**Kick-off: robotic golden carp**

An exhibition builder wants a robotic golden carp that swims untethered in clear indoor freshwater tanks, at trade fairs and in visitor centres. It fits each fish to one customer's tank. Its technicians must therefore be able to trim weight and level on site without breaking the watertight seal, and charge the fish without opening it.

We expect to build five a year. This is a premium product: looks and dependable running matter more than cost.

What it has to do:

- **Size:** 800 mm long, within 20 mm, and no more than 12 kg out of the water, so that two people can lower it in.
- **Looks:** a convincing carp from above and from the side, with scales, whiskers and working fins. No screws or hatches in view.
- **Swimming:** a smooth tail beat of about one a second, with the tail fin trailing the body as a live fish's does. Cruise at about 0.3 m/s, turn inside a tank 3 m across, stop, and back away from the wall.
- **Depth:** hang still, dive and surface on command, down to 2 m. Sealed to IP68.
- **Running time:** one hour on a charge, drawing 35 W on average. The buyer's chargers are for 12.8 V batteries.
- **Control:** by radio from the tank side.
- **Safety:** it comes up by itself if it loses radio, runs low on charge or starts to leak. A technician must be able to switch it off by hand in the water.

The fish will be lifted, set down and knocked every week by people who didn't build it, so stray loads on the fins count as normal use.

Processes, suppliers and layout are open. Please come back with a layout, the numbers behind it, and a plain statement of what still needs a tank test.

**Design reasoning**

**Weight is set by volume**

A fish that hangs still must weigh exactly what it displaces. Every litre that I keep dry costs a kilogram of ballast, so I keep dry only what has to be: motors, boards, battery and the diving gear. The tail floods. That gives a displacement of about 10.5 litres, so about 10.5 kg, to be confirmed on the scales.

The other loads are modest. At 2 m the water presses with 0.02 MPa. Handling is rougher on the fins than swimming is.

**Two joints behind a dry front**

One hinge would move the tail like a paddle, and the fin couldn't trail. Three hinges don't fit: the link between the joints at 480 and 620 mm is 140 long, while the yoke takes 57 of it and each servo 54, so two servos would need 165. I use two joints with ±30° each.

At the root, the tail is 320 long and about 0.13 m high on average. It drags along π/4 · 1000 · 0.13² ≈ 13 kg of water per metre, an inertia of 13 · 0.32³/3 ≈ 0.14 kg m², or 0.16 with the tail itself. One beat a second at ±20° means 14 rad/s², so 2.2 N m, and I estimate that drag, out of phase, brings it to about 2.6. The geared motor gives 1.6 N m rated and 3.3 peak. A 2:1 bevel pair doubles that, which covers the 3 and 6 N m that I rate the joint for. The joint needs 126°/s and the motor can turn it at 360.

An upright motor on the shaft's axis would save the bevels, but 105 of motor on top of the 85 mm shaft is 190, and there is 166 inside the skin. So the motor lies lengthwise in the hull. The shaft is 12 mm stainless in two ball bearings, and leaves the case through a lip seal at top and bottom. A yoke grips both ends. Rubber-sleeved steel pins stop it at 32°.

The fin joint needs about 0.9 N m by the same reckoning, since the root's swing carries it along. I rate it for 1, and its oil-filled servo stalls at 2.2. On the axis the servo would sit where the fin's clamp and bushes belong, so it stands 32 mm ahead and drives through equal spur gears. The shaft runs wet in polymer bushes.

Foam floats between and around the tail's ribs carry its weight in water. Without them, each swing would roll the fish.

**Diving by 157 millilitres**

Steering down with the pectoral fins alone works only under way. At 0.3 m/s the pair, about 3,600 mm² each, lifts about ½ · 1000 · 0.3² · 0.0072 · 0.8 ≈ 0.26 N, and at rest nothing. A bladder and pump would lift at rest, but nothing on it shows how full it is.

I choose a piston of 50 mm bore and 80 mm stroke. That is 157 ml, or ±0.77 N about neutral. At 2 m the water pushes on it with 0.02 · 1963 ≈ 39 N, and the screw drive is rated for 100 N, which leaves 61 for the O-ring's friction. With a 2 mm lead at 150 rpm it moves 5 mm/s, so a full stroke takes 16 s. The screw holds its place without power. What passes the piston's O-ring runs down a hose to the leak probe.

Each pectoral fin has its own servo, so the fish can brake on one side and scull backwards. Their 1.5 mm spring-steel plates are sized for a fish at rest on the bench, not yet for a sudden set-down: I estimate 520 MPa with the fish lying on a fin, against 965.

**A hull shaped like the fish**

A plain tube seals easily. But keel, battery, boards and cylinder stack 166 high, and a tube around them is wider than the 164 mm fish. So the hull follows the body: a tub with a bolted lid.

At five a year I print both in PA12 powder, which needs no tooling. Printed nylon is neither tight nor flat enough by itself, so it is sealed, and every O-ring face carries 0.5 mm of stock for milling. The oval wall is 5 thick, and 3.5 under the air gutter along the back. It bends under 0.02 · (102² − 77²)/4 ≈ 22 N mm per mm, or 6 · 22/3.5² ≈ 11 MPa at the gutter, against a strength of about 45 for printed PA12. Sixteen M4 screws clamp the lid through steel sleeves that stand on the inserts, so the nylon doesn't creep under their load. The lid's 3 mm cord lies in a 2.3 mm groove and is squeezed 23%.

The rest follows the volume too. Gear case, spine and clamp are milled aluminium, shafts are turned and ground stainless, and flat parts are cut from sheet. Motors, servos, bearings, seals, bevel gears and connectors are bought.

The skin is moulded silicone, 2.5 thick, in four sleeves that meet at the gills and lap over both tail joints. A single sleeve would have to stretch and wrinkle at each bend. Gutters under the skin lead trapped air to a vent in the back, since a bubble would upset the trim.

**Ballast, wiring and access**

A 1.5 kg steel keel lies under the battery. Plates of about 105 g with 35 g shims in the nose, and plates of 29 g on the rear wall, set weight and level apart. These plates and shims sit outside the dry hull.

Power mostly runs low in the hull and signals higher up. The tail servo's cable plugs into the rear wall and crosses under the root axis, where the swing doesn't pull it. A magnetic key under the throat holds a reed switch closed, and pulling it off cuts drives and logic.

Assembly starts with inserts, ports, keel and battery. The tail drive is built and shimmed on the bench, then bolted to the rear wall. Pectoral servos, boards and diving unit go in through the hatch, and the pectoral shafts in their cartridges from outside. Yoke, spine and floats follow, then the lid, nose weights, skins and fins. For service, the plugs under the pectoral fins are picked out, the fins are unscrewed and the body sleeve opens along a slit in the belly.

**Against the brief**

- **Length:** met, about 803 mm from lips to tail tip, within 780 to 820.
- **Mass:** about 10.5 kg once the tail has drained, against 12; to be weighed.
- **Looks:** no hatch or screw shows from above or the side. A pectoral fin that pitches up would show the two heads under it, so gold silicone plugs, 6.2 mm wide in 6 mm holes, close the fin flush over them. They have to be picked out each time the fin comes off. The outer ones are only 1 to 3 mm thick, and whether they stay in is to be tested. A 1 mm parting in the dorsal fin does show, and from the side the key's tab, the edges of the belly strips and clasps, and the charging cap stand out below the belly. From below, ten screws and the well round the ports show too. Whether all this may stay is a question for the buyer.
- **Tail beat:** to be tested in water; by calculation the drives cover one a second at ±20°, the fin's with little to spare on its rating. Full ±30° sweeps at that rate would pass the rated torque and are for short bursts.
- **Cruise speed, turning in 3 m, stopping, backing up:** to be tested.
- **Hanging still, diving, surfacing:** the drive covers the water's push at 2 m; the O-ring's friction after a long rest, and control, are to be tested.
- **IP68 at 2 m:** to be tested. A port in the belly takes a vacuum test before every launch.
- **One hour:** met at 35 W, since 12.8 V · 4 Ah is 51 Wh, and still 41 when the pack has aged to 80%. The average draw itself is to be measured.
- **Charging:** met, through a belly socket, from 12.8 V chargers of up to 3 A, which is the socket's limit; the buyer has yet to name their current. The round belly needs a cradle with access from below, so one goes with each fish: two padded blocks cut to its curve, under the gills and under the belly strips. They aren't in the model yet.
- **Trim on site:** met without breaking the seal, but the skin has to come off the part concerned, and at the nose the head form too. From the stacks as drawn, about 0.8 kg can come off or 0.6 kg go on.
- **Radio:** to be tested in the tank. It carries only in fresh water.
- **Coming up by itself:** to be tested. An empty cylinder lifts about 78 ml of leaked water and no more, and a dead piston motor leaves the fish where it is. Both gaps stay open until some ballast can drop without power; the model has no such release.
- **Switching off by hand:** met within arm's reach, or deeper with a lanyard on the key. A fish that is switched off doesn't surface by itself; the ballast release has to cover that case as well.
- **Knocks on the fins:** the pectoral plates hold the resting fish by estimate. A sudden set-down doubles the stress to 1,040 MPa, above their 965, so they need a thicker or wider root before release; the rest is to be tested.
- **Cost:** not costed.

The sleeves are the weak spot that I watch. At the stops the body's cuff stretches by an estimated 5%, so the first build gets a slow full swing before it gets water.

design.py (build123d, millimetres) builds the pieces and their assembly, and ends with product, the parts list, where each made piece names the folder of its shop programs. Its other words: bodies: what moves as one, the first standing still; joins: how the copies of a body hold; joints: a tree, each at 0 in the pose drawn; couples: gears, screws, belts and cables; followers: pushed along until they touch; cables: drawn only; order: each copy with the way it comes from, and how far; show: about six seconds of the product at work; bends: pressed aside as the other moves; yearly: how many are made in a year; spec: the ratings, loads, sizes and flows of such a product; drives: what moves each axis; balances: it walks, flies, swims or balances; unit: two parts of one bought reducer or screw. Part 1 of 4:

FILE: design.py
import math
from bisect import bisect
from functools import cache

from build123d import *


# The fish's frame: x aft from the lips, z up from the axis of the tail, the left flank toward -y.

# ---- Outer form
# x, half width, belly, back, height of the widest line, fullness above it and below it
BODY = [
    (7, 20, -23, -1, -12, 2.4, 2.4),
    (12, 30, -28, 12, -10, 2.6, 2.4),
    (19, 37, -32, 23, -7, 2.8, 2.4),
    (31, 43, -37, 33, -3, 2.9, 2.3),
    (52, 51, -45, 47, 3, 2.9, 2.2),
    (88, 61, -57, 67, 11, 2.8, 2.2),
    (130, 69, -73, 85, 16, 2.5, 2.1),
    (190, 78, -90, 102, 20, 2.2, 2.1),
    (260, 82, -101, 112, 21, 2.1, 2.1),
    (315, 82, -101, 114, 21, 2.1, 2.15),
    (380, 79, -101, 111, 20, 2.1, 2.15),
    (440, 72, -90, 102, 16, 2.1, 2.2),
    (480, 64, -79, 92, 13, 2.1, 2.2),
    (550, 46, -60, 70, 8, 2.1, 2.2),
    (620, 29, -48, 52, 3, 2.2, 2.2),
    (655, 19, -47, 49, 1, 2.2, 2.2),
    (682, 7, -48, 48, 0, 2.4, 2.4),
]
NOSE, BODY_END = BODY[0][0], BODY[-1][0]
HEAD_STATIONS = (9, 12, 15, 19, 25, 31, 40, 52, 68)
SKIN = 2.5  # silicone wall
SKIN_EDGE = 1.4  # a sleeve's feathered trailing edge
UNDER_SKIN = SKIN + 0.15
SCALE_RISE = 0.1  # height of a scale over its half width
SCALE_CREST = 0.42  # how far aft in its row a scale is highest

# ---- Head: a place on it is x and the angle up from the left flank
GILL_CENTRE, GILL_R, GILL_RISE = (60, -5), 118, 0.9
EYE_AT = (90, 30)
EYE_D, EYE_DOME, EYE_RIM = 18, 3.5, 2
EYE_PROUD, EYE_SUNK = 2.5, 7
ORBIT_R, ORBIT_RISE = 30, 2.5
EYELID_R, EYELID_RISE = 2.6, 5
NOSTRIL_AT = (53, 52)
NOSTRIL_R, NOSTRIL_RISE = 11, 3
NOSTRIL_PIT, NOSTRIL_FLAP = (3.5, -3.5, 2.6, 3.4), (-2.5, 2.5, 1.8, 4)  # aft, toward the crown, height of the centre, radius
LIPS = [(43, -20, 40, 7, 14), (43, -31, 35, 6, 11)]  # centre x and z, radius of the arc, of the lip, and its rise to the front
BARBELS = [((33, 38, -19), (30, 41, -60), 3.8), ((21, 27, 15), (29, 46, 2), 2.4)]  # root, tip, radius at the root
BARBEL_TIP = 1
BROW = [(30, 52, -1), (48, 50, 1.2), (68, 48, 2), (90, 46, 2), (110, 43, 0.8), (126, 40, -1.5)]  # x, angle, rise
BROW_R = 13
SNOUT = [(23, 42, -1.5), (19, 56, 0.8), (17, 73, 2), (16.5, 90, 2.4)]  # half of the hump over the upper lip: x, angle, rise
SNOUT_R = 9

# ---- Axes
J1_X, J1_Z, J1_RANGE = 480, 10, 30  # tail root
J2_X, J2_RANGE = 620, 30  # tail fin
J2_POSE = -15
PECTORAL_X, PECTORAL_Z, PECTORAL_RANGE = 205, -44, 60
PISTON_Z, STROKE = 61, 80  # buoyancy piston, at mid stroke

# A sleeve ends in a soft cuff that hugs the next one and swings with it; at the stops it still laps by 8 at the root and by 3.5 at the fin
BODY_LIP = J1_X + 19
TAIL_LIP = J2_X + 7.5
KNUCKLE_SWEEP = 20
SKIN_LUG = (6, 14, 4.5)  # two lugs in the tail's sleeve hook ahead of the front rib: length, width, height
BOND = 0.1  # silicone adhesive between the skin and the fixed fins
# first x, last x, rows of scales, scales round, how far the front end tucks in (x, depth), feathered length
BODY_SLEEVE = (122, BODY_LIP, 44, 36, ((122, 0), (BODY_LIP, 0)), 34)
TAIL_SLEEVE = (458, TAIL_LIP, 21, 30, ((458, 14), (468, 7.8), (478, 4), (489, 2.5), (BODY_LIP, 1.9), (508, 0.6), (520, 0), (TAIL_LIP, 0)), 16)
PEDUNCLE_SLEEVE = (610, BODY_END, 11, 24, ((610, 6.5), (616, 4), (TAIL_LIP, 2.4), (635, 1.8), (643, 0.7), (653, 0), (BODY_END, 0)), 12)

# ---- Fins: a row is the place across the fin (0 to 1) and the root, middle and tip of the ray there
RAY_SLOPE, RAY_HIGH = 0.19, 1
CORE_T = 0.8  # spring steel in the fins
KEY_HOLE = 6  # holes that key the silicone to it

DORSAL = [
    (0, 318, 0, 341, 143, 377, 163),
    (0.1, 338, 0, 364, 135, 396, 154),
    (0.3, 380, 0, 406, 130, 436, 146),
    (0.55, 436, 0, 462, 122, 494, 138),
    (0.75, 484, 0, 512, 111, 546, 125),
    (0.9, 522, 0, 549, 97, 578, 108),
    (1, 546, 0, 566, 75, 588, 84),
]
DORSAL_SEAT = ((318, -1.5), (470, -1.5), (479, 1.8), (BODY_LIP + 3, 1.8), (BODY_LIP + 10, -1.5), (546, -1.5))  # root over the back: it bridges the lap of the sleeves
DORSAL_ROOT, DORSAL_SPINE = 2.6, (0.3, 1.7, 1.4)  # half thickness, and what the stout leading spine adds to it
DORSAL_SLOT = (314, 481)  # it stays open ahead of the fin, where the air under the skin leaves
DORSAL_GAP = 1  # the fin is parted over the tail's axis, and its rear grows from the tail's sleeve
DORSAL_CORE = [(340, 102), (384, 102), (384, 113), (456, 104.5), (473, 129), (380, 146), (340, 122)]

PECTORAL = [
    (0, -8, 72, 21, 124, 76, 158),
    (0.15, -5, 72, 27, 118, 78, 150),
    (0.45, 0, 72, 32, 105, 74, 127),
    (0.75, 5, 72, 32, 91, 66, 104),
    (1, 9, 72.5, 29, 81, 54, 89),
]
PECTORAL_SPINE = (0.4, 1.5)
PECTORAL_BOSS_D, PECTORAL_BOSS_Y = 22, 63.5
PECTORAL_PLATE = [(-5, 68), (6, 68), (7, 75), (42, 89), (55, 126), (26, 117), (3, 95), (-5, 77)]
PECTORAL_T = 1.5  # full-hard strip: 370 MPa when the servo stalls, 520 MPa when the fish lies on the fin
PECTORAL_FLAT, PECTORAL_FLAT_Y, PECTORAL_RAMP = 2.5, 68, 30  # the shaft's flat under the plate, and its ramp for the seal's lip
PECTORAL_SCREW_Y, PECTORAL_HOLE, PECTORAL_TIP_Y = (72, 79), 3.2, 83
PECTORAL_PLUG = (6, 0.2, 1.7)  # the holes over the screws' heads, how much wider their plugs are, and how far from the plate these start

PELVIC_X, PELVIC_Y, PELVIC_Z = 398, 54, -54
PELVIC_ROOT = 3
PELVIC = [
    (0, 0, 0, 24, 36, 58, 63),
    (0.3, 7, 0, 34, 29, 68, 48),
    (0.65, 15, 0, 43, 17, 76, 27),
    (1, 24, 0, 48, 4, 74, 4),
]
PELVIC_CORE = [(6, -9), (18, -9), (18, 2), (52, 14), (52, 42), (28, 30), (6, 4)]

ANAL = [(0, 524, -65.5, 540, -85, 566, -99), (0.4, 542, -60.6, 561, -77, 583, -88), (1, 572, -53.8, 586, -58, 600, -63)]

CAUDAL_ROOT = BODY_END - J2_X + 0.5  # the tail fin is measured from its own axis
CAUDAL_HALF = [
    (0.5, CAUDAL_ROOT, 0, 95, 0, 127, 0),
    (0.62, CAUDAL_ROOT, 11, 99, 15, 135, 18),
    (0.75, CAUDAL_ROOT, 23, 108, 33, 155, 40),
    (0.9, CAUDAL_ROOT, 37, 119, 56, 178, 68),
    (1, CAUDAL_ROOT, 46, 119, 71, 180, 86),
]
CAUDAL = [(1 - u, a, -b, c, -d, e, -f) for u, a, b, c, d, e, f in CAUDAL_HALF[:0:-1]] + CAUDAL_HALF
CAUDAL_TONGUE_X, CAUDAL_TONGUE = 44, (7, 66)  # thickness and height of the root under the skin
CAUDAL_PLATE = [(26, -26), (50, -26), (80, -38), (150, -62), (112, 0), (150, 62), (80, 38), (50, 20), (26, 20)]
CAUDAL_HOLE_X, CAUDAL_HOLE_Z = 34, [-21 + 12 * k for k in range(4)]

# ---- Hull and lid
HULL_FRONT, HULL_REAR = 120, 425
HULL_WALL, END_WALL = 5, 10
SEAL_STOCK = 0.5  # milled off every face that an O-ring bears on
DECK, DECK_T, BILGE = 45, 12, -76
HATCH_X = 271.5
HATCH_L, HATCH_W, HATCH_R = 261, 98, 18
LID_CORD, LID_REGISTER = 3, (0.8, 3)  # the register in the hatch: play, height
LID_GROOVE = (4, 2.3)  # width, depth
LID_GROOVE_OUT = 5  # from the hatch's edge to the groove's middle
LID_SEAT = 6  # flange under the screws' heads
LID_LIMITER = (5, 6.5, LID_SEAT)  # steel sleeves in the flange stand on the inserts, so that the screws' 1.2 N m loads no nylon: bore, outside, length
LIMITER_TIGHT = 0.08
SCREW_WELL = 10.5  # for the flanged heads of the lid's and the head's screws
LID_SCREWS = [(172 + 51 * k, side * 62) for side in (1, -1) for k in range(5)] + [(x, y) for x in (128, 415) for y in (-36, 0, 36)]
HEAD_SCREWS, HEAD_SEAT = [(44, 22), (-44, 22), (0, -54)], 6
WELL_MOUTH_X = 67  # ahead of it the head's upper wells are open grooves, so that their wall starts 2.5 thick
# gutters under the skin let water in from the belly's slit, and lead the air out of every well and pocket to the vent in the back
GUTTER = (3, 1.5)  # width, depth
GUTTER_X = sorted({PECTORAL_X, *(x for x, _ in LID_SCREWS)})
CHIMNEY_X, CHIMNEY_D = 109, 6

# ---- Ballast and battery: with one stack in the nose and one on the rear wall, weight and level are trimmed apart
TRIM_W, TRIM_H, TRIM_R, TRIM_T = 78, 58, 12, 3
TRIM_COUNT = 6
SHIM_T, SHIM_COUNT = 1, 2  # for the last grams
TRIM_ROOM = 36  # the thickest stack
TRIM_STUD = 50
TRIM_Z, TRIM_PAD, TRIM_SCREW_Y = -12, 4, 20
AFT_TRIM = [(-21, -80), (21, -80), (46, -61), (-46, -61)]
AFT_TRIM_COUNT, AFT_TRIM_STUD = 5, 35  # the studs take eight
AFT_TRIM_SCREWS = [(side * 16, -70) for side in (1, -1)]
KEEL_L, KEEL_W, KEEL_H = 144, 65, 20
KEEL_X, KEEL_Y, KEEL_SCREW = 301, 1.5, 64.5  # it lies to the right, against the piston motor on the left
BATTERY = (108, 72, 29)  # four 26650 cells in a row, with their protection board and sleeve
STRAP_W, STRAP_T, STRAP_PAD = 30, 1.5, 2
STRAP_LIP = (20, 14)  # width and height of the tabs beside the battery

# ---- Belly strips and hull ports
STRIP_L, STRIP_W, STRIP_T = 116, 11, 3
STRIP_X, STRIP_Y, STRIP_TOP = 310, 7, -100.5
STRIP_HOLES = (-46, 0, 46)
STRIP_INSERT = 3.5  # from a strip to its inserts
SLIT = 1.5  # the belly's slit runs to the gills, so that the sleeve opens like a coat
CLASP_X, CLASP_L = (161, 212), 25  # two clasps shut its front
PORT_D = 10  # M10 x 1
PORT_HEAD = (17, 6)  # diameter, height
PORT_NOSE = (8, 6)  # M8 x 1 coupling of the two sockets: diameter, length
PORT_X, PORT_Y, PORT_SEAT = 398, 22, -84
SPOT_FACE = (19, 1)  # diameter, depth
PORT_WELL = (42, 66, 10)  # room for two fingers round the charge socket's cap: length, width, corner
WALL_PORT_Y, WALL_PORT_Z = 23, -50
HOSE = (4, 6)  # silicone hose: bore, outside
BARB = [(4.2, 0), (4.2, 6.5), (4.9, 6.5), (3.8, 10)]  # diameter, distance from its root
HOSE_CLIP = (5.8, 6.8, 3.5)
LEAK_PROBE_X = 379

# ---- Stop key: it hangs under the throat by its magnet, and a pull at its tab or on a lanyard switches the fish off
KEY_X, KEY_SEAT = 186, -73
KEY_SHANK = (12, 19)  # diameter, length
KEY_TAB, KEY_EYE = (16, 4, 11), 4  # length, thickness, height
KEY_MAGNET, KEEPER = (8, 4), (10, 1)  # diameter, thickness
REED, REED_Z = (20, 6, 6), -67  # the reed lies in a trench, with one end over the magnet
PEDESTAL_X = 154

# ---- Chassis tray and boards
TRAY_L, TRAY_W, TRAY_T = 250, 95, 2
TRAY_X, TRAY_Z = 272, -21
TRAY_FORK = (334, 54)  # start and width of the gap for the tail motor
TRAY_SCREWS = [(x, side * 43) for x in (196, 304, 362) for side in (1, -1)]
BOARD, BOARD_HOLES = (54, 62, 1.6), (47, 55)
STANDOFF = (4.2, 8)  # diameter, height
BOARD_X = {"Control board": 179, "Power board": 239, "Drive board": 305}
BOARD_Z = TRAY_Z + STANDOFF[1]
MATED = {"XT30": 21, "VH": 16.5, "XH": 10, "PH": 8, "GH": 7.5, "U.FL": 2.5}  # how high the leads leave their plugs
BEND = 4  # radius of a lead's bends, in diameters
AERIAL, AERIAL_AT = (114, 12, 0.8), (230, -58)  # under the deck
PLUGS = {
    "Control board": {"power": (22, 14), "drive": (22, -8), "encoder": (12, 26.5), "stroke": (0, 26.5), "depth": (-12.5, 26.5),
                      "limit out": (-13, -26.5), "limit in": (-3, -26.5), "leak": (10, -26.5), "aerial": (-22, 15)},
    "Power board": {"battery": (-10, -26), "charge": (10, 26.5), "stop": (-10, 26.5), "control": (-22, 14), "drive": (21, 11)},
    "Drive board": {"power": (-21, 11), "control": (-22, -11), "tail motor": (21, 13), "piston motor": (22, -15),
                    "left servo": (-7, -26.5), "right servo": (-7, 26.5), "tail servo": (8, 26.5)},
}

# ---- J1 gear case, measured from where motor and shaft axes cross
BULKHEAD_X = -57
BULKHEAD_W, BULKHEAD_H, BULKHEAD_T = 88, 64, 8
BULKHEAD_SCREW, BULKHEAD_ROOT = (39, 20), 4.2
BULKHEAD_RING = (53, 2)  # O-ring: bore, cord
BULKHEAD_GROOVE = (2.7, 1.5)  # width, depth
BULKHEAD_RELIEF = (6, 1.2)  # in the corners of its pocket: diameter, and how far inside the flange's corner
CASE_W, CASE_H, CASE_BORE = 62, 56, 44
CASE_THROAT, THROAT_END = 22.8, -13
MOTOR_PLATE_X = -39
MOTOR_PLATE_D, MOTOR_PLATE_T, MOTOR_PLATE_PCD = 48, 4, 40
MOTOR_PLATE_RECESS = (19, 0.5)  # clears the pinion's hub
MOTOR_PCD, MOTOR_PILOT, TAIL_MOTOR_L = 26, 16, 105  # face of a 32 mm gearhead, and its length with the motor
MOTOR_SHAFT = (8, 7, 21)  # diameter, across its flat, length
CAP_SPIGOT, CAP_T, CAP_PCD, CAP_WEB = 6, 6, 53, 18
SEAL_DEEP = 5
CAP_RING = (41.5, 1.5)  # O-ring: bore, cord
CAP_GROOVE = (2, 2)  # place, width
CAP_FACE = CASE_H / 2 - CAP_SPIGOT
STOP_R, STOP_D, STOP_DEEP = 36, 5, 9  # steel pins that the yoke's fingers meet at 32 degrees
STOP_HOLE = STOP_D - 0.03
STOP_SLEEVE = (4.8, 8, 15)  # rubber: bore, outside, length

# ---- J1 gears, shaft and yoke
BEVEL_MODULE, BEVEL_TEETH, BEVEL_FACE = 1.25, (16, 32), 7
BEVEL_BACKLASH = 0.1  # of the pair
# The pinion is bonded on the gearhead's D-shaft with retaining compound, and a set screw bears on the flat. One bearing close behind its teeth
# is pressed on the hub (k5) and slides in the case (H7), so that motor, plate, pinion and bearing draw out by hand as one
PINION_BEARING, PINION_FLOAT = (15, 24, 5), 0.5  # 6802 C3, and its room to the seat's floor
PINION_X, PINION_SET_X = -23, -31.5  # that floor, and the set screw
PINION_SHOULDER, PINION_PLAY = 17, 0.02
PINION_SHIM = (25, 47.5, 0.5)  # under the motor plate, chosen from 0.2 to 0.8: bore, outside, thickness
MESH_SHIM = 0.3  # DIN 988, chosen from 0.1 to 0.5: one sets the wheel, one the shaft's end play
J1_D = 12
J1_BEARING = (12, 24, 6)  # 6901
J1_SEAL = (12, 20, 4)  # rotary lip seal
J1_LEAD_IN = (10.2, 2.2)  # cone for the seals' lips to DIN 3760: small diameter, length
COLLAR_D, COLLAR = 15, (-7, 14)
WHEEL_HUB = 22
KEY, KEY_L, KEY_Z, KEY_DEEP = 4, 10, -14, 2.5  # DIN 6885 key
ENCODER_D, ENCODER_H, ENCODER_PCD, ENCODER_RING = 38, 6, 32, 22
ENCODER_WAY = (14.5, 14.5, 4)  # y, z and diameter of its cable's hole
ENCODER_SLEEVE = (3, 4.2, 18)
SQUARE = 7  # the shaft's ends, across flats
ARM_L, ARM_W, ARM_T = 57, 16, 8
ARM_Z, ARM_BOSS, ARM_HOLES = 35, 20, (39, 51)
FINGER = (43, 8)  # length and width of the finger that meets the stops
SHAFT_END = ARM_Z + ARM_T - 0.5
END_WASHER = (4.3, 12, 1.6)  # DIN 7349

# ---- Servos and spur gears
SERVO, SERVO_HOLES = (40, 20, 26), (48, 10)  # standard servo bay
SERVO_DEEP, SERVO_TAB, SERVO_EYE, SERVO_SHAFT = 17, (54, 2.5), 4.2, 10
HORN_D, HORN_T, HORN_Z, HORN_PCD = 20, 3, 14, 14
SPUR_MODULE, SPUR_TEETH, SPUR_W = 1, 32, 6
SPUR_HUB = (14, 7)  # diameter, length
SERVO_GEAR_T, SERVO_GEAR_WEB, SERVO_GEAR_DISH = 7, 3, 24
BACKLASH = 0.1
SPUR_CENTRES = SPUR_MODULE * SPUR_TEETH

# ---- Tail link and J2
TAIL_SERVO_X, TAIL_SERVO_Z = J2_X - SPUR_CENTRES, 7
SPUR_Z = TAIL_SERVO_Z + HORN_Z
SPINE_T = 16
SPINE_FRONT, SPINE_KEEL = J1_X + 33, J1_Z - ARM_Z
LUG_T, LUG_TOP = 6, 20
LUG_ROOT, THROAT_X = J2_X - 14.5, J2_X - 11
J2_D = 8
BUSH = (10, 7, 15, 1)  # flanged polymer bush: seat, length, flange, its thickness
BUSH_TIGHT = 0.06
BUSH_BORE = J2_D + 0.05 + BUSH_TIGHT  # free: pressed into its seat, it closes to 8 E10
HUB_Z = (SPINE_KEEL + LUG_T + BUSH[3] + 0.1, LUG_TOP - LUG_T - BUSH[3] - 0.1)
CLAMP_X = (12, 24, 42)  # shoulder, blade, end
CLAMP_Z = (-26, 20)
CLAMP_WINDOW = (14, -3, 11, 22)  # lightens it: x, z, width, height
CLAMP_BAR = (16, 3)  # width, thickness
J2_PIN_Z = (-10, 5)  # two coiled spring pins through hub and shaft carry the torque without play
GEAR_HOLE_D, GEAR_HOLE_PCD, GEAR_HOLE_STEP = 6, 18, 52  # five holes lighten the shaft's gear
J2_STOP_R, J2_STOP_D, J2_STOP_L = 10, 4, 12  # a pin in the upper lug runs in a slot of the gear, and stops it at 32 degrees
J2_SLOT = (J2_STOP_D + 0.4, J2_RANGE + 1)  # width, half angle

# ---- Ribs and floats: the foam reaches out to the fin's clamp, so that in water the tail is balanced about its root and a full swing heels the fish by 1 degree
RIB_T, FOAM_T, RING_T, RIB_SEAT = 6, 20, 25, 8
FLOAT_GRADE = "rigid closed-cell PMI foam, 110 kg/m3, crushes at 3 MPa"  # it loses under 0.1 % of its volume at 2 m
# ribs and rings slide on from aft, over the spine, the servo and its gear; the front ones also over the servo's lead: width, bottom, top
REAR_WINDOW = [(SPINE_T + 0.3, SPINE_KEEL, 0), (22, -11, 19), (36, 19, 29)]
FRONT_WINDOW = [*REAR_WINDOW, (37, -11, -3)]
REAR_RIB_WINDOW = [*REAR_WINDOW, (36, -14, 19)]  # the front edge of the peduncle's sleeve swings into it
RIB_X = [J1_X + ARM_L + k * (RIB_T + 2 * RING_T) for k in range(2)]
RING_X = [RIB_X[0] + RIB_T + k * RING_T for k in range(2)]
PEDUNCLE_FLOAT = [(0, 22.6), (12, 21), (CLAMP_X[1], 19.3), (34, 16.5), (CAUDAL_TONGUE_X, 12.6)]  # x from the fin's axis, half width
PEDUNCLE_FLOAT_Z = (-42, 45.5)
PEDUNCLE_FORK = (-26.5, 28)  # its front is forked over the spine's lugs and the gear
PEDUNCLE_GEAR_ROOM = (18, 20)  # up to this x, from this height
FOAM_PLAY, FOAM_CORNER, CLAMP_ACCESS = 0.15, 6.5, 6.5
COLLAR_T, COLLAR_WINDOW = 10, [(90, -23, 45), (66, -60, -23), (140, -100, -58), (GUTTER[0], 97, 110)]
# three pairs of floats flank the yoke, and leave room for its screws, the gear case and the servo's cable
CHEEK_X = [RIB_X[0] - k * FOAM_T for k in range(3)]
SIDE_WINDOW = [(SPINE_T, -100, 100), (39, -36, 0)]
YOKE_WINDOW = [(18, -100, 100), (56, -26, 46), (36, -47, -26)]
KNUCKLE_WINDOW = [(24, -100, 100), (82, -19.5, 39.5), (65, -26, 46), (28, -52, -26)]  # it clears the gear case even with the stops' rubber pressed flat

# ---- Pectoral drives
CRADLE_L, CRADLE_H = 62, 30
CRADLE_X, CRADLE_Y, CRADLE_Z = PECTORAL_X - SERVO_SHAFT, 17.3, PECTORAL_Z - CRADLE_H / 2
CRADLE_FOOT, CRADLE_SCREWS = (62, 4), (52, 54)
LEAD_SLOT, LEAD_WEB = 4.4, 3  # each servo's lead slides in along a slot that is open to its face, and a web between the two ties the wall
CARTRIDGE_Y, CARTRIDGE_D, CARTRIDGE_IN = 48, 22, 9.5
CARTRIDGE_FLANGE = (36, 4)  # diameter, thickness
CARTRIDGE_NOSE = (22, 14.5)  # diameter, height
CARTRIDGE_LIP = (13, 1.5)  # bore, thickness
CARTRIDGE_RING = (19, 2)  # O-ring: bore, cord
CARTRIDGE_GROOVE = (-7, 2.7)  # place, width
CARTRIDGE_PCD, CARTRIDGE_BOSS, CARTRIDGE_LEAD_IN = 30, 44, 0.8
PECTORAL_D = 8
PECTORAL_BEARING, PECTORAL_SPACER = (8, 16, 5), 6  # 688
PECTORAL_SEAL = (8, 18, 5)  # rotary lip seal
CIRCLIP = (7.6, 10.6, 0.8)  # DIN 471, which takes a knock on the fin into the cartridge: groove, outside, thickness
# Oldham coupling: two screw heads on the horn and two pins in the shaft's flange slide in the crossed slots of a disc
DOG_D, DOG_T, DOG_STEP = 19.5, 3, 10
DISC_T, DISC_PLAY, DISC_FLOAT, SLOT_PLAY = 3, 0.8, 0.7, 0.2
DOG_Y = CRADLE_Y + HORN_Z + DISC_T + DISC_PLAY
BEARING_Y = CARTRIDGE_Y - CARTRIDGE_IN + CARTRIDGE_LIP[1]
CIRCLIP_Y = BEARING_Y + 2 * PECTORAL_BEARING[2] + PECTORAL_SPACER

# ---- Buoyancy unit: x along the fish, places across it from the piston's axis
BORE = 50
CYLINDER_X = 282
CYLINDER_D, CYLINDER_L, CYLINDER_END = 58, 108, 10
SADDLE_BORE, CYLINDER_STEP = BORE - 1, 5  # the closed end is stepped into the rear saddle, whose ledge is then 7 thick
CYLINDER_SPIGOT = SADDLE_BORE - 0.6
WATER_PORT = (-14, 14)  # high, so that a full stroke drives the air out
PISTON_L, STEM_D, STEM_L = 15, 22, 88.5
STEM_BORE = (10.5, 85)  # diameter, depth
PISTON_RING = (44.5, 3)  # O-ring: bore, cord
PISTON_GROOVE, PISTON_ROOT = (5.5, 9.5), 44.7  # 12 % of squeeze
SADDLES = ((276, 288), (382, 392))
SADDLE_W, SADDLE_LEG, SADDLE_TOP, SADDLE_ARCH = 84, 9, 34, 18
FOOT_L, FOOT_W, FOOT_T, FOOT_Y = 9, 10, 5, 41
SOLE = TRAY_Z + TRAY_T - PISTON_Z
GUIDE_Y, GUIDE_D = 34, 8
# Each tie nut draws saddles and cylinder together by the nip, and then seats at 1.5 N m on a steel sleeve through both saddles.
TIE_WASHER = (4.3, 12, 1)  # ISO 7093
TIE_NIP = 0.2  # the sleeves are faced to the measured stack, less this
TIE_SLEEVE = (4.4, 6, SADDLES[1][1] - SADDLES[0][0] - TIE_WASHER[2] - TIE_NIP)  # bore, outside, length
# The front saddle shuts the cylinder's mouth up to the piston's stem. What passes the O-ring falls into its sump, and a hose leads it past the boards onto the leak probe.
DAM_T, SUMP = 3, ((-11, 5), (-41, -20), (3, 10))  # across, high, along
DRAIN_AT, DRAIN_BORE = (-6, -38.5), 4.2
DRAIN_BARB = [(6.2, 0), (6.2, 6.5), (6.9, 6.5), (5.9, 10)]  # diameter, distance from its root
DRAIN_HOSE, DRAIN_CLIP = (6, 8), (7.8, 8.8, 3.5)
DRAIN_HOLE = (364, -34)  # where the hose passes the tray
CROSSHEAD_X, CROSSHEAD_T = 224.5, 10
CROSSHEAD = [(-41, -7), (-41, 7), (-10, 14), (10, 14), (41, 7), (41, -7), (32, -33), (11, -41), (-1, -41), (-1, -14), (-11, -9)]
DRIVE_PLATE_X, DRIVE_PLATE_T = 165, 10
PLATE_FOOT_Y, PLATE_CORNER = 42.5, 2.2
DRIVE_PLATE_HALF = [(12, 14), (39.5, 8), (39.5, -30), (37, SOLE + FOOT_T), (46.5, SOLE + FOOT_T), (46.5, SOLE), (32, SOLE), (32, -43)]
DRIVE_PLATE = DRIVE_PLATE_HALF + [(-y, z) for y, z in DRIVE_PLATE_HALF[::-1]]
SMALL_BEARING, GEAR_BOSS = (6, 13, 5), 8.2  # F686
SCREW_D, SCREW_LEAD, SCREW_L = 8, 2, 100  # Tr8 x 2
NUT, NUT_PCD = (22, 3.5, 10.2), 16  # its nut: flange, flange's thickness, barrel
PUMP_D, PUMP_L, PUMP_SUNK = 28, 62, 5
PUMP_PCD, PUMP_PILOT = 22, 12  # face of a 28 mm gearhead
PUMP_SHAFT = (6, 5.5, 20)  # diameter, across its flat, length
PUMP_ANGLE = 231
PUMP_AT = (SPUR_CENTRES * math.cos(math.radians(PUMP_ANGLE)), SPUR_CENTRES * math.sin(math.radians(PUMP_ANGLE)))
POT_AT, POT_D, POT_X = (26, -28), 13, (278, 388)
POT_RING, POT_GAP = (8, 2), 1.6  # an O-ring behind it keeps it against the front saddle
POT_ROD_L, POT_ROD_OUT = 108, 5  # its rod is screwed through the crosshead to set the zero, and stands out for a lock nut
LIMIT_AT = (12, -36)
LIMIT_D, LIMIT_L = 5, 25  # threaded plunger switches
PLUNGER, LIMIT_PRESS = (2.5, 10, 3), 0.8  # diameter, length, how far it stands out; and how far the stroke's ends press it in
LIMIT_NUT, LIMIT_POCKET = (8, 2.5), 8
# the unit's four leads end in one keyed socket on a shelf of the front saddle, where the harness is plugged in from above
LEAD_WAY = (-20, -30, 7)  # place, diameter
SHELF, SHELF_Z = (18, 20, 2.5), 32  # length, width, thickness
UNIT_SOCKET, UNIT_PLUG = (16, 7, 17), (14, 5.4, 6, 8)  # Micro-Fit, 10 poles: width, height, length; its plug's nose, and the length behind it
UNIT_POLES, UNIT_LANE = (-5, -1.5, 1.5, 5), 44.5

# ---- Fasteners and fits
PITCH = {3: 0.5, 4: 0.7, 5: 0.8, 6: 1}
CLEAR = {3: 3.4, 4: 4.5, 5: 5.5, 6: 6.6}
CAP_HEAD = {3: 5.5, 4: 7, 6: 10}
INSERT_D, INSERT_L = {3: 4, 4: 5.8, 6: 7}, {3: 5, 4: 6, 6: 10}  # heat-set inserts: hole, length
INSERT_KNURL, INSERT_MOUTH = 6.3, 0.5  # the M4's knurl starts in a mouth of its own diameter and this depth, and melts into the narrower hole under it
SET_SCREW_L = {3: 4, 4: 5}
TAPPING_D, PILOT = 2.9, 2.3
SINK_D = 6.72  # ISO 10642 M3
PIN = 3
PIN_HOLE = PIN - 0.02
SPRING_PIN = (1.8, PIN + 0.06, SPINE_T)  # ISO 8750, sprung into a drilled hole: bore, outside, length
TIGHT = 0.01  # bearing seats are N7
SMALL_SEAT, J1_SEAT, PECTORAL_SEAT = (sizes[1] - TIGHT for sizes in (SMALL_BEARING, J1_BEARING, PECTORAL_BEARING))
PINION_HUB, PINION_SEAT = PINION_BEARING[0] + TIGHT / 2, PINION_BEARING[1] + TIGHT  # k5 and H7


# ======== The body's form

def blend(table, x):
    """The row of a table at x, on curves that never overshoot it."""
    k = min(max(bisect([row[0] for row in table], x) - 1, 0), len(table) - 2)
    h = table[k + 1][0] - table[k][0]
    t = (x - table[k][0]) / h

    def rate(i, c):
        return (table[i + 1][c] - table[i][c]) / (table[i + 1][0] - table[i][0])

    def slope(i, c):
        p, q = rate(max(i - 1, 0), c), rate(min(i, len(table) - 2), c)
        return 2 * p * q / (p + q) if p * q > 0 else 0

    return [(1 + 2 * t) * (1 - t) ** 2 * table[k][c] + t * (1 - t) ** 2 * h * slope(k, c) + t * t * (3 - 2 * t) * table[k + 1][c] + t * t * (t - 1) * h * slope(k + 1, c)
            for c in range(1, len(table[0]))]


@cache
def station(x):
    here = blend(BODY, x)
    return here, [math.hypot(1, 2 * (b - a)) for a, b in zip(here[:3], blend(BODY, x + 0.5))]


def flank(x, angle, depth=0):
    """The point of the body at x, at an angle up from the left flank, so deep under the surface."""
    (half, belly, back, widest, upper, lower), lean = station(x)
    c, s = math.cos(math.radians(angle)), math.sin(math.radians(angle))
    high, n = (back - widest - depth * lean[2], upper) if s > 0 else (widest - belly - depth * lean[1], lower)
    r = (abs(c) ** n + abs(s) ** n) ** (1 / n)
    return Vector(x, -(half - depth * lean[0]) * c / r, widest + high * s / r)


def on_flank(x, angle, side):
    """The plane that touches the body there; side is -1 on the left and 1 on the right."""
    angle = angle if side < 0 else 180 - angle
    along, around = flank(x + 1, angle) - flank(x - 1, angle), flank(x, angle + 1) - flank(x, angle - 1)
    return Plane(flank(x, angle), x_dir=along, z_dir=along.cross(around))


def hoop(x, depth, count=24):
    points = [flank(x, 277.5 + 360 * k / count, depth) for k in range(count)]
    return Wire([Edge.make_spline(points, periodic=True, parameters=list(range(count + 1)))])


def stations(start, end):
    close = [x for x in HEAD_STATIONS if start + 1 < x < end]
    first = close[-1] if close else start
    steps = max(round((end - first) / 24), 3)
    return [start] * bool(close) + close[:-1] + [first + (end - first) * k / steps for k in range(steps + 1)]


@cache
def body(start, end, depth):
    """The smooth body from one x to another, so deep under the surface."""
    return Solid.make_loft([hoop(x, depth) for x in stations(start, end)])


def facet(*corners):
    return Face(Wire.make_polygon(corners))


def lining(sleeve):
    """The sections of a sleeve's inside."""
    start, end, rows, _, tuck, feather = sleeve
    wall = ((start, SKIN), (end - feather, SKIN), (end, SKIN_EDGE))
    steps = min(rows, 18)
    places = [start + (end - start) * k / steps for k in range(steps + 1)]
    return [hoop(x, blend(tuck, x)[0] + blend(wall, x)[0]) for x in places]


def scaled(sleeve, hollow=True):
    """A sleeve of the body under staggered rows of scales; the belly and the tucked end are left plain."""
    start, end, rows, count, tuck, _ = sleeve

    def point(row, k, rise=0):
        x = start + (end - start) * row / rows
        depth = blend(tuck, x)[0]
        return flank(x, 270 + 180 * k / count, depth - rise * (depth < 1))

    faces = []
    for row in range(rows + 1):
        for k in range(row % 2 + 1, 2 * count + row % 2 + 1, 2):
            rim = [point(row - 1, k)] * (row > 0) + [point(row, k - 1)] + [point(row + 1, k)] * (row < rows) + [point(row, k + 1)]
            if len(rim) == 3:
                faces.append(facet(*rim))
            else:
                rise = SCALE_RISE * min((rim[1] - rim[3]).length / 2, (rim[0] - rim[2]).length / 2)
                crest = point(row + SCALE_CREST, k, rise if 2 < k < 2 * count - 2 else 0)
                faces += [facet(a, b, crest) for a, b in zip(rim, rim[1:] + rim[:1])]
    ends = [Wire.make_polygon([point(row, 2 * k + row % 2) for k in range(count)]) for row in (0, rows)]
    if not hollow:
        return Solid(Shell([*faces, *map(Face, ends)]))
    inside = lining(sleeve)
    return Solid(Shell([*faces, Face(ends[0], inside[:1]), Face(ends[1], inside[-1:]), *Shell.make_loft(inside).faces()]))


def rayed(table, rays, root, edge, plane=Plane.XY, seat=None, spine=(), steps=4):
    """A fin of rays with thinner web between them, from half thickness root to edge; seat gives the root's height at x, and spine thickens the leading edge."""
    grid = []
    for i in range(2 * rays - 1):
        row = blend(table, i / (2 * rays - 2))
        a, m, b = Vector(row[0], seat(row[0]) if seat else row[1]), Vector(*row[2:4]), Vector(*row[4:])
        places = [j / steps * (0.98 if i % 2 else 1) for j in range(steps + 1)]
        grid.append([a * (1 - s) * (1 - 2 * s) + m * 4 * s * (1 - s) + b * s * (2 * s - 1) for s in places])

    def point(i, j, side):
        way = (grid[i][j] - grid[i][j - 1]).normalized()
        rib = min(RAY_SLOPE * (grid[i - 1 if i else 1][j] - grid[i][j]).cross(way).length, RAY_HIGH) if j and i % 2 == 0 else 0
        if j and i < len(spine):
            rib = spine[i] * (1 - (j - 1) / (2 * steps))
        return plane.from_local_coords(grid[i][j] + Vector(0, 0, side * (root + (edge - root) * j / steps + rib)))

    last, faces = len(grid) - 1, []
    for side in (1, -1):
        for i in range(last):
            for j in range(steps):
                p, q, r, s = point(i, j, side), point(i + 1, j, side), point(i + 1, j + 1, side), point(i, j + 1, side)
                faces += [facet(p, q, r), facet(p, r, s)]
    rim = [(i, 0) for i in range(last)] + [(last, j) for j in range(steps)] + [(i, steps) for i in range(last, 0, -1)] + [(0, j) for j in range(steps, 0, -1)]
    faces += [facet(point(*a, 1), point(*b, 1), point(*b, -1), point(*a, -1)) for a, b in zip(rim, rim[1:] + rim[:1])]
    return Solid(Shell(faces))


# ======== Planes, sketches and holes

def across(x, way=1, y=0, z=0):
    """A plane across the fish that looks aft (or forward, way -1); its y is up."""
    return Plane((x, y, z), x_dir=(0, way, 0), z_dir=(way, 0, 0))


def level(z, way=1, x=0, y=0):
    return Plane((x, y, z), x_dir=(1, 0, 0), z_dir=(0, 0, way))


def lateral(y, way, x=0, z=0):
    return Plane((x, y, z), x_dir=(1, 0, 0), z_dir=(0, way, 0))


def circle_of(pcd, count, first=0):
    return [(pcd / 2 * math.cos(a := math.radians(first + 360 * k / count)), pcd / 2 * math.sin(a)) for k in range(count)]


def corners(length, width, x=0):
    return [(x + a * length / 2, b * width / 2) for a in (1, -1) for b in (1, -1)]


def outline(points, plane=Plane.XY, radius=0, holes=()):
    """A polygon with rounded corners, less round holes (x, y, diameter)."""
    turning = sum(a[0] * b[1] - b[0] * a[1] for a, b in zip(points, [*points[1:], points[0]]))
    with BuildSketch(plane, mode=Mode.PRIVATE) as sketch:
        Polygon(*(points if turning > 0 else points[::-1]), align=None)
        if radius:
            fillet(sketch.vertices(), radius)
        for x, y, d in holes:
            with Locations((x, y)):
                Circle(d / 2, mode=Mode.SUBTRACT)
    return sketch.sketch


def turned(profile):
    """The section of a turned piece, from (diameter, z)."""
    return outline([(d / 2, z) for d, z in profile], Plane.XZ)


def block(xs, ys, zs, mode=Mode.ADD):
    with Locations((sum(xs) / 2, sum(ys) / 2, sum(zs) / 2)):
        Box(abs(xs[1] - xs[0]), abs(ys[1] - ys[0]), abs(zs[1] - zs[0]), mode=mode)


def post(plane, d, height, places=((0, 0),), mode=Mode.ADD):
    """Round bosses that stand on a plane."""
    with Locations(plane), Locations(*places):
        Cylinder(d / 2, height, align=(Align.CENTER, Align.CENTER, Align.MIN), mode=mode)


def holes(plane, d, depth, places=((0, 0),)):
    """Flat holes that go down from a plane."""
    post(plane.offset(-depth), d, depth, places, Mode.SUBTRACT)


def tapped(plane, d, depth, places=((0, 0),)):
    """Blind threads, drilled three pitches deeper."""
    holes(plane, d, depth, places)
    holes(plane, d - PITCH[d], depth + 3 * PITCH[d], places)


def countersunk(plane, depth, places):
    holes(plane, CLEAR[3], depth, places)
    with Locations(plane), Locations(*places):
        Cone(0, SINK_D / 2, SINK_D / 2, align=(Align.CENTER, Align.CENTER, Align.MAX), mode=Mode.SUBTRACT)


def insert_holes(plane, d, places=((0, 0),)):
    holes(plane, INSERT_D[d], INSERT_L[d] + 1.5, places)
    if d == 4:
        holes(plane, INSERT_KNURL, INSERT_MOUTH, places)


def hatch(z, grow=0):
    with BuildSketch(level(z, x=HATCH_X), mode=Mode.PRIVATE) as sketch:
        RectangleRounded(HATCH_L + 2 * grow, HATCH_W + 2 * grow, HATCH_R + grow)
    return sketch.sketch


def tooth(module, teeth, backlash, points=4):
    """Radius and half angle up one flank of an involute tooth."""
    pitch = module * teeth / 2
    base, root = pitch * math.cos(math.radians(20)), pitch - 1.25 * module

    def involute(r):
        return math.tan(a := math.acos(min(base / r, 1))) - a

    start = max(base, root)
    radii = [root] * (root < base) + [start + (pitch + module - start) * k / points for k in range(points + 1)]
    return [(r, (math.pi * module / 2 - backlash) / (2 * pitch) + involute(pitch) - involute(r)) for r in radii]


@cache
def spur_outline():
    side = tooth(SPUR_MODULE, SPUR_TEETH, BACKLASH)
    one = [(r, -a) for r, a in side] + side[::-1]
    return [(r * math.cos(t := a + 2 * math.pi * k / SPUR_TEETH), r * math.sin(t)) for k in range(SPUR_TEETH) for r, a in one]


# ======== Skin, eyes and fins

def gill_cover():
    return Solid.make_cylinder(GILL_R, 220, lateral(-110, 1, *GILL_CENTRE))


def lip(x, z, arc, radius, rise):
    """A lip that runs round the snout and dies into the cheeks."""
    seat, rings = Plane((x, 0, z)).rotated((0, rise, 0)), []
    for k in range(-6, 7):
        a, fade = math.radians(16 * k), (abs(k) / 6) ** 5
        centre = Vector(-math.cos(a), math.sin(a)) * (arc - 4 * fade)
        ring = Plane(centre, x_dir=(0, 0, -1), z_dir=(math.sin(a), math.cos(a), 0))
        rings.append(seat.location * Wire.make_circle(radius * (1 - 0.45 * fade), ring))
    return Solid.make_loft(rings)


def ridge(places, radius, side, lengthwise):
    """A rounded ridge through places (x, angle, rise) on the head."""
    rings = []
    for x, angle, rise in places:
        surface = on_flank(x, angle, side)
        way = surface.x_dir if lengthwise else surface.y_dir
        rings.append(Wire.make_circle(radius, Plane(surface.offset(rise - radius).origin, x_dir=-surface.z_dir, z_dir=way)))
    return Solid.make_loft(rings)


def eyelid(side):
    """The fold over the eye, which dies into its rim."""
    rings = []
    for k in range(-3, 4):
        a, fade = math.radians(90 + 24 * k), (k / 3) ** 2
        out = Vector(math.cos(a), -side * math.sin(a))
        centre = out * (EYE_D / 2 + EYE_RIM - 0.3) + Vector(0, 0, (EYELID_RISE - EYELID_R) * (1 - fade))
        rings.append(Wire.make_circle(EYELID_R * (1 - 0.5 * fade), Plane(centre, x_dir=(0, 0, -1), z_dir=(-out.Y, out.X, 0))))
    return on_flank(*EYE_AT, side).location * Solid.make_loft(rings)


@cache
def head_outside():
    raised = ((NOSE, 0), (100, 0), (135, -GILL_RISE), (190, -GILL_RISE))
    with BuildPart() as head:
        add(Solid.make_loft([hoop(x, blend(raised, x)[0]) for x in stations(NOSE, 190)]))
        for sizes in LIPS:
            add(lip(*sizes))
        add(ridge(SNOUT + [(x, 180 - angle, rise) for x, angle, rise in SNOUT[-2::-1]], SNOUT_R, -1, False))
        for side in (1, -1):
            add(ridge(BROW, BROW_R, side, True))
            for root, tip, radius in BARBELS:
                a, b = (Vector(x, side * y, z) for x, y, z in (root, tip))
                add(Solid.make_cone(radius, BARBEL_TIP, (b - a).length, Plane(a, z_dir=b - a)))
            with Locations(on_flank(*NOSTRIL_AT, side)):
                with Locations((0, 0, NOSTRIL_RISE - NOSTRIL_R)):
                    Sphere(NOSTRIL_R, rotation=(90, 0, -90))
                for (aft, crown, high, radius), turn, mode in ((NOSTRIL_FLAP, -90, Mode.ADD), (NOSTRIL_PIT, 90, Mode.SUBTRACT)):
                    with Locations((aft, -side * crown, high)):
                        Sphere(radius, rotation=(90, 0, turn), mode=mode)
            with Locations(on_flank(*EYE_AT, side)):
                with Locations((0, 0, ORBIT_RISE - ORBIT_R)):
                    Sphere(ORBIT_R, rotation=(90, 0, -90))
                with Locations((0, 0, ORBIT_RISE - EYE_RIM)):
                    Torus(EYE_D / 2 + EYE_RIM - 0.6, EYE_RIM)
            add(eyelid(side))
            holes(on_flank(*EYE_AT, side).offset(EYE_SUNK), EYE_D, 2 * EYE_SUNK)
        add(gill_cover(), mode=Mode.INTERSECT)
    return head.part


def head_room():
    return body(NOSE + 4, 200, SKIN)


def make_head_skin():
    with BuildPart() as skin:
        add(head_outside())
        add(head_room(), mode=Mode.SUBTRACT)
    return skin.part


def pelvic_root(side):
    return Plane((PELVIC_X, side * PELVIC_Y, PELVIC_Z), x_dir=(1, 0, 0), z_dir=(0, 0, side))


def belly_window(z):
    with BuildSketch(level(z, -1, PORT_X), mode=Mode.PRIVATE) as window:
        RectangleRounded(*PORT_WELL)
    return window.sketch


# the faces of the strips and the clasps that press on the skin, and the places of their screws
STRIP_SCREWS = [(STRIP_X + x, side * STRIP_Y) for side in (1, -1) for x in STRIP_HOLES]
CLASP_SCREWS = [(0, side * STRIP_Y) for side in (1, -1)]
CLASP_SEATS = [on_flank(x, -90, -1).offset(-0.5) for x in CLASP_X]
BELLY_SEATS = [(level(STRIP_TOP, -1), STRIP_SCREWS), *[(seat, CLASP_SCREWS) for seat in CLASP_SEATS]]


@cache
def body_skin_openings():
    """The gills and the fins' slots; under the belly the window at the ports, the holes of the key and the screws, and the slit"""
    with BuildPart() as openings:
        add(gill_cover())
        block(DORSAL_SLOT, (-DORSAL_ROOT - BOND, DORSAL_ROOT + BOND), (82, 120))
        for side in (1, -1):
            post(lateral(side * 50, side, PECTORAL_X, PECTORAL_Z), PECTORAL_BOSS_D + 2, 30)
            block((PELVIC_X - 1, PELVIC_X + 40), (side * 44, side * 70), (PELVIC_Z - PELVIC_ROOT, PELVIC_Z + PELVIC_ROOT))
        for seat, screws in BELLY_SEATS:
            post(seat.offset(-9), CLEAR[3], 16, screws)
        post(level(KEY_SEAT, -1, KEY_X), KEY_SHANK[0] + 2, 30)
        extrude(belly_window(BILGE), 32)
    with BuildPart() as slit:
        block((HULL_FRONT + 15, PORT_X), (-SLIT / 2, SLIT / 2), (-108, -60))
    return openings.part, slit.part


def make_body_skin():
    with BuildPart() as skin:
        add(scaled(BODY_SLEEVE), clean=False)
        for opening in body_skin_openings():
            add(opening, mode=Mode.SUBTRACT, clean=False)
    return skin.part


def knuckle_wedge(x, reach=75):
    """What is cut from a sleeve's front, so that it can swing about its joint."""
    ahead = x - 1.5 - reach * math.tan(math.radians(KNUCKLE_SWEEP))
    return Solid.extrude(facet((x - 1.5, 0, -110), (ahead, reach, -110), (ahead - 20, 0, -110), (ahead, -reach, -110)), (0, 0, 220))


@cache
def anal_fin():
    return rayed(ANAL, 7, 2.2, 0.9, Plane.XZ)


def skin_lugs():
    length, width, height = SKIN_LUG
    end = RIB_X[0] - 0.3
    with BuildPart() as lugs:
        add(body(end - length - 1, end + 1, SKIN / 2))
        add(body(end - length - 2, end + 2, SKIN + height), mode=Mode.SUBTRACT)
        block((end - length, end), (-width / 2, width / 2), (-100, 100), Mode.INTERSECT)
    return lugs.part


def make_tail_skin():
    with BuildPart() as skin:
        add(scaled(TAIL_SLEEVE), clean=False)
        add(skin_lugs(), clean=False)
        add(anal_fin(), clean=False)
        add(dorsal_web(1), clean=False)
        add(knuckle_wedge(J1_X), mode=Mode.SUBTRACT, clean=False)
    return skin.part


def make_peduncle_skin():
    with BuildPart() as skin:
        add(scaled(PEDUNCLE_SLEEVE), clean=False)
        add(knuckle_wedge(J2_X), mode=Mode.SUBTRACT, clean=False)
    return skin.part


def make_eye():
    with BuildPart() as eye:
        with BuildSketch(Plane.XZ):
            with BuildLine():
                Polyline((0, EYE_PROUD + EYE_DOME), (0, -EYE_SUNK), (EYE_D / 2 - 0.5, -EYE_SUNK), (EYE_D / 2, 0.5 - EYE_SUNK), (EYE_D / 2, EYE_PROUD))
                TangentArc((0, EYE_PROUD + EYE_DOME), (EYE_D / 2, EYE_PROUD), tangent=(1, 0))
            make_face()
        revolve(axis=Axis.Z)
    return eye.part


DORSAL_KEYS = [(x, z, KEY_HOLE) for x, z in ((366, 124), (398, 126), (428, 122), (454, 119))]
PELVIC_KEYS = [(x, y, KEY_HOLE) for x, y in ((26, 16), (42, 26))]
PECTORAL_KEYS = [(x, y, KEY_HOLE) for x, y in ((24, 98), (35, 106), (45, 115))] + [(0, y, PECTORAL_HOLE) for y in PECTORAL_SCREW_Y]
CAUDAL_KEYS = [(x, side * z, KEY_HOLE) for x, z in ((72, 16), (98, 24), (120, 40)) for side in (1, -1)] + [(CAUDAL_HOLE_X, z, 3.2) for z in CAUDAL_HOLE_Z]
PECTORAL_PLANE = Plane.XY.offset(-PECTORAL_FLAT - PECTORAL_T / 2)
# a pectoral fin's origin lies between its plate's screw holes, where two pins of the mould hold the plate
PECTORAL_DATUM = PECTORAL_PLANE.from_local_coords((0, sum(PECTORAL_SCREW_Y) / 2))
PECTORAL_PINS = [(0, y - PECTORAL_DATUM.Y) for y in PECTORAL_SCREW_Y]


@cache
def make_dorsal_core():
    with BuildPart() as core:
        extrude(outline(DORSAL_CORE, Plane.XZ, 2, DORSAL_KEYS), CORE_T / 2, both=True)
    return core.part


@cache
def dorsal_web(way):
    """The dorsal fin ahead of the tail's axis (way -1) or behind it."""
    whole = rayed(DORSAL, 21, DORSAL_ROOT, 0.9, Plane.XZ, lambda x: station(x)[0][2] + blend(DORSAL_SEAT, x)[0], DORSAL_SPINE)
    return whole.split(across(J1_X + way * DORSAL_GAP / 2, way), Keep.TOP)


def make_dorsal_fin():
    with BuildPart() as fin:
        add(dorsal_web(-1), clean=False)
        add(make_dorsal_core(), mode=Mode.SUBTRACT, clean=False)
    return fin.part


@cache
def make_pelvic_core():
    with BuildPart() as core:
        extrude(outline(PELVIC_CORE, radius=2, holes=PELVIC_KEYS), CORE_T / 2, both=True)
    return core.part

def pelvic_web():
    return rayed(PELVIC, 8, PELVIC_ROOT, 0.9)


def make_pelvic_fin():
    with BuildPart() as fin:
        add(pelvic_web(), clean=False)
        add(make_pelvic_core(), mode=Mode.SUBTRACT, clean=False)
    return fin.part


@cache
def make_pectoral_plate():
    with BuildPart() as plate:
        extrude(outline(PECTORAL_PLATE, radius=2, holes=PECTORAL_KEYS), PECTORAL_T / 2, both=True)
    return plate.part


@cache
def pectoral_socket():
    bore = PECTORAL_D + 0.1
    with BuildPart() as socket:
        post(lateral(PECTORAL_BOSS_Y - 10, 1), bore, PECTORAL_TIP_Y - PECTORAL_BOSS_Y + 10.3)
        block((-5, 5), (PECTORAL_FLAT_Y, PECTORAL_TIP_Y + 1), (-5, 0), Mode.SUBTRACT)
        block((-bore / 2, bore / 2), (PECTORAL_FLAT_Y, PECTORAL_TIP_Y + 0.3), (-PECTORAL_FLAT, 0))
    return socket.part


PECTORAL_ROOT = [(0, PECTORAL_BOSS_Y), (PECTORAL_BOSS_D, PECTORAL_BOSS_Y), (PECTORAL_BOSS_D, PECTORAL_FLAT_Y), (18, 75), (13, PECTORAL_TIP_Y), (8, PECTORAL_TIP_Y + 4), (0, PECTORAL_TIP_Y + 5)]


@cache
def pectoral_web():
    with BuildPart() as web:
        add(rayed(PECTORAL, 10, 3, 0.9, PECTORAL_PLANE, spine=PECTORAL_SPINE), clean=False)
        revolve(outline([(d / 2, y) for d, y in PECTORAL_ROOT]), Axis.Y, clean=False)
        add(pectoral_socket(), mode=Mode.SUBTRACT, clean=False)
        holes(level(-PECTORAL_FLAT - PECTORAL_T), PECTORAL_PLUG[0], 10, [(0, y) for y in PECTORAL_SCREW_Y])
    return web.part


def pectoral_plug(y):
    """It closes the hole over the screw at y, flush with the fin's root; z = 0 is the shaft's axis."""
    hole, tight, start = PECTORAL_PLUG
    with BuildPart() as plug:
        revolve(outline([(d / 2, along - y) for d, along in PECTORAL_ROOT]), Axis.Y)
        post(level(-PECTORAL_FLAT - PECTORAL_T - start, -1), hole + tight, 10, mode=Mode.INTERSECT)
    return plug.part


def make_inner_pectoral_plug():
    return pectoral_plug(PECTORAL_SCREW_Y[0])


def make_outer_pectoral_plug():
    return pectoral_plug(PECTORAL_SCREW_Y[1])


@cache
def make_right_pectoral_fin():
    with BuildPart() as fin:
        with Locations(-PECTORAL_DATUM):
            add(pectoral_web(), clean=False)
            add(PECTORAL_PLANE.location * make_pectoral_plate(), mode=Mode.SUBTRACT, clean=False)
        holes(level(PECTORAL_T), PECTORAL_HOLE, 2 * PECTORAL_T, PECTORAL_PINS)
    return fin.part


def make_left_pectoral_fin():
    with BuildPart() as fin:
        add(make_right_pectoral_fin(), clean=False)
        mirror(about=Plane.XZ, mode=Mode.REPLACE)
    return fin.part


@cache
def make_tail_plate():
    with BuildPart() as plate:
        extrude(outline(CAUDAL_PLATE, Plane.XZ, 3, CAUDAL_KEYS), CORE_T / 2, both=True)
    return plate.part


def tail_web():
    thick, high = CAUDAL_TONGUE
    with BuildPart() as web:
        add(rayed(CAUDAL, 19, 4, 0.9, Plane.XZ), clean=False)
        block((CAUDAL_TONGUE_X, CAUDAL_ROOT + 1), (-thick / 2, thick / 2), (-high / 2, high / 2))
    return web.part


def make_tail_fin():
    with BuildPart() as fin:
        add(tail_web(), clean=False)
        add(make_tail_plate(), mode=Mode.SUBTRACT, clean=False)
    return fin.part


# ======== Hull

def cartridge_seat(side):
    return Plane((PECTORAL_X, side * CARTRIDGE_Y, PECTORAL_Z), x_dir=(0, 0, 1), z_dir=(0, side, 0))


TRIM_SCREWS = [(side * TRIM_SCREW_Y, TRIM_Z) for side in (1, -1)]
KEEL_SCREWS = [(KEEL_X + side * KEEL_SCREW, 0) for side in (1, -1)]
BULKHEAD_SCREWS = corners(*(2 * v for v in BULKHEAD_SCREW))
BULKHEAD_POCKET = (BULKHEAD_W + 0.6, BULKHEAD_H + 0.6)
BULKHEAD_CORNERS = corners(BULKHEAD_W - 2 * BULKHEAD_RELIEF[1], BULKHEAD_H - 2 * BULKHEAD_RELIEF[1])
BELLY_PORTS = [(PORT_X, k * PORT_Y) for k in (0, -1, 1)]
WALL_PORTS = [(k * WALL_PORT_Y, WALL_PORT_Z) for k in (1, 0)]
WALL_INSIDE, WALL_SEAT = HULL_REAR - END_WALL - 2, HULL_REAR - SPOT_FACE[1]


def hull_form():
    return body(HULL_FRONT, HULL_REAR, UNDER_SKIN)


def hull_room():
    return body(HULL_FRONT + END_WALL, WALL_INSIDE, UNDER_SKIN + HULL_WALL)


def trim_outline(plane, grow=0, holes=()):
    w, h = TRIM_W / 2 + grow, TRIM_H / 2 + grow
    return outline([(-w, -h), (w, -h), (w, h), (-w, h)], plane, TRIM_R + grow, holes)


@cache
def gutters():
    half, deep = GUTTER[0] / 2, GUTTER[1]
    with BuildPart() as part:
        block((CHIMNEY_X, HULL_REAR + 1), (-half, half), (-110, 120))
        for x in GUTTER_X:
            block((x - half, x + half), (-90, 90), (-110, 120))
        add(body(CHIMNEY_X - 5, HULL_REAR + 5, UNDER_SKIN + deep), mode=Mode.SUBTRACT)
    return part.part


def lid_groove():
    """For 3 mm cord."""
    return hatch(DECK, LID_GROOVE_OUT + LID_GROOVE[0] / 2) - hatch(DECK, LID_GROOVE_OUT - LID_GROOVE[0] / 2)


def tub_room():
    with BuildPart() as room:
        add(hull_room())
        block((0, J1_X), (-90, 90), (BILGE, DECK - DECK_T), Mode.INTERSECT)
        block((PEDESTAL_X, CRADLE_X + CRADLE_L / 2 + 2), (-33, 33), (-90, CRADLE_Z), Mode.SUBTRACT)
        block((PEDESTAL_X, KEY_X + 0.5), (-REED[1] / 2 - 0.5, REED[1] / 2 + 0.5), (REED_Z, CRADLE_Z))
        for x, y in TRAY_SCREWS:
            block((x - 6, x + 6), (math.copysign(39, y), math.copysign(90, y)), (TRAY_Z - 14, TRAY_Z), Mode.SUBTRACT)
        for side in (1, -1):
            post(cartridge_seat(side).offset(-12), CARTRIDGE_BOSS, 40, mode=Mode.SUBTRACT)
            block((PECTORAL_X - CARTRIDGE_BOSS / 2, PECTORAL_X + CARTRIDGE_BOSS / 2), (side * (CARTRIDGE_Y - 12), side * 90), (-90, PECTORAL_Z), Mode.SUBTRACT)
            block((PELVIC_X - 4, J1_X), (side * 38, side * 90), (PELVIC_Z - 9, PELVIC_Z + 9), Mode.SUBTRACT)
    return room.part
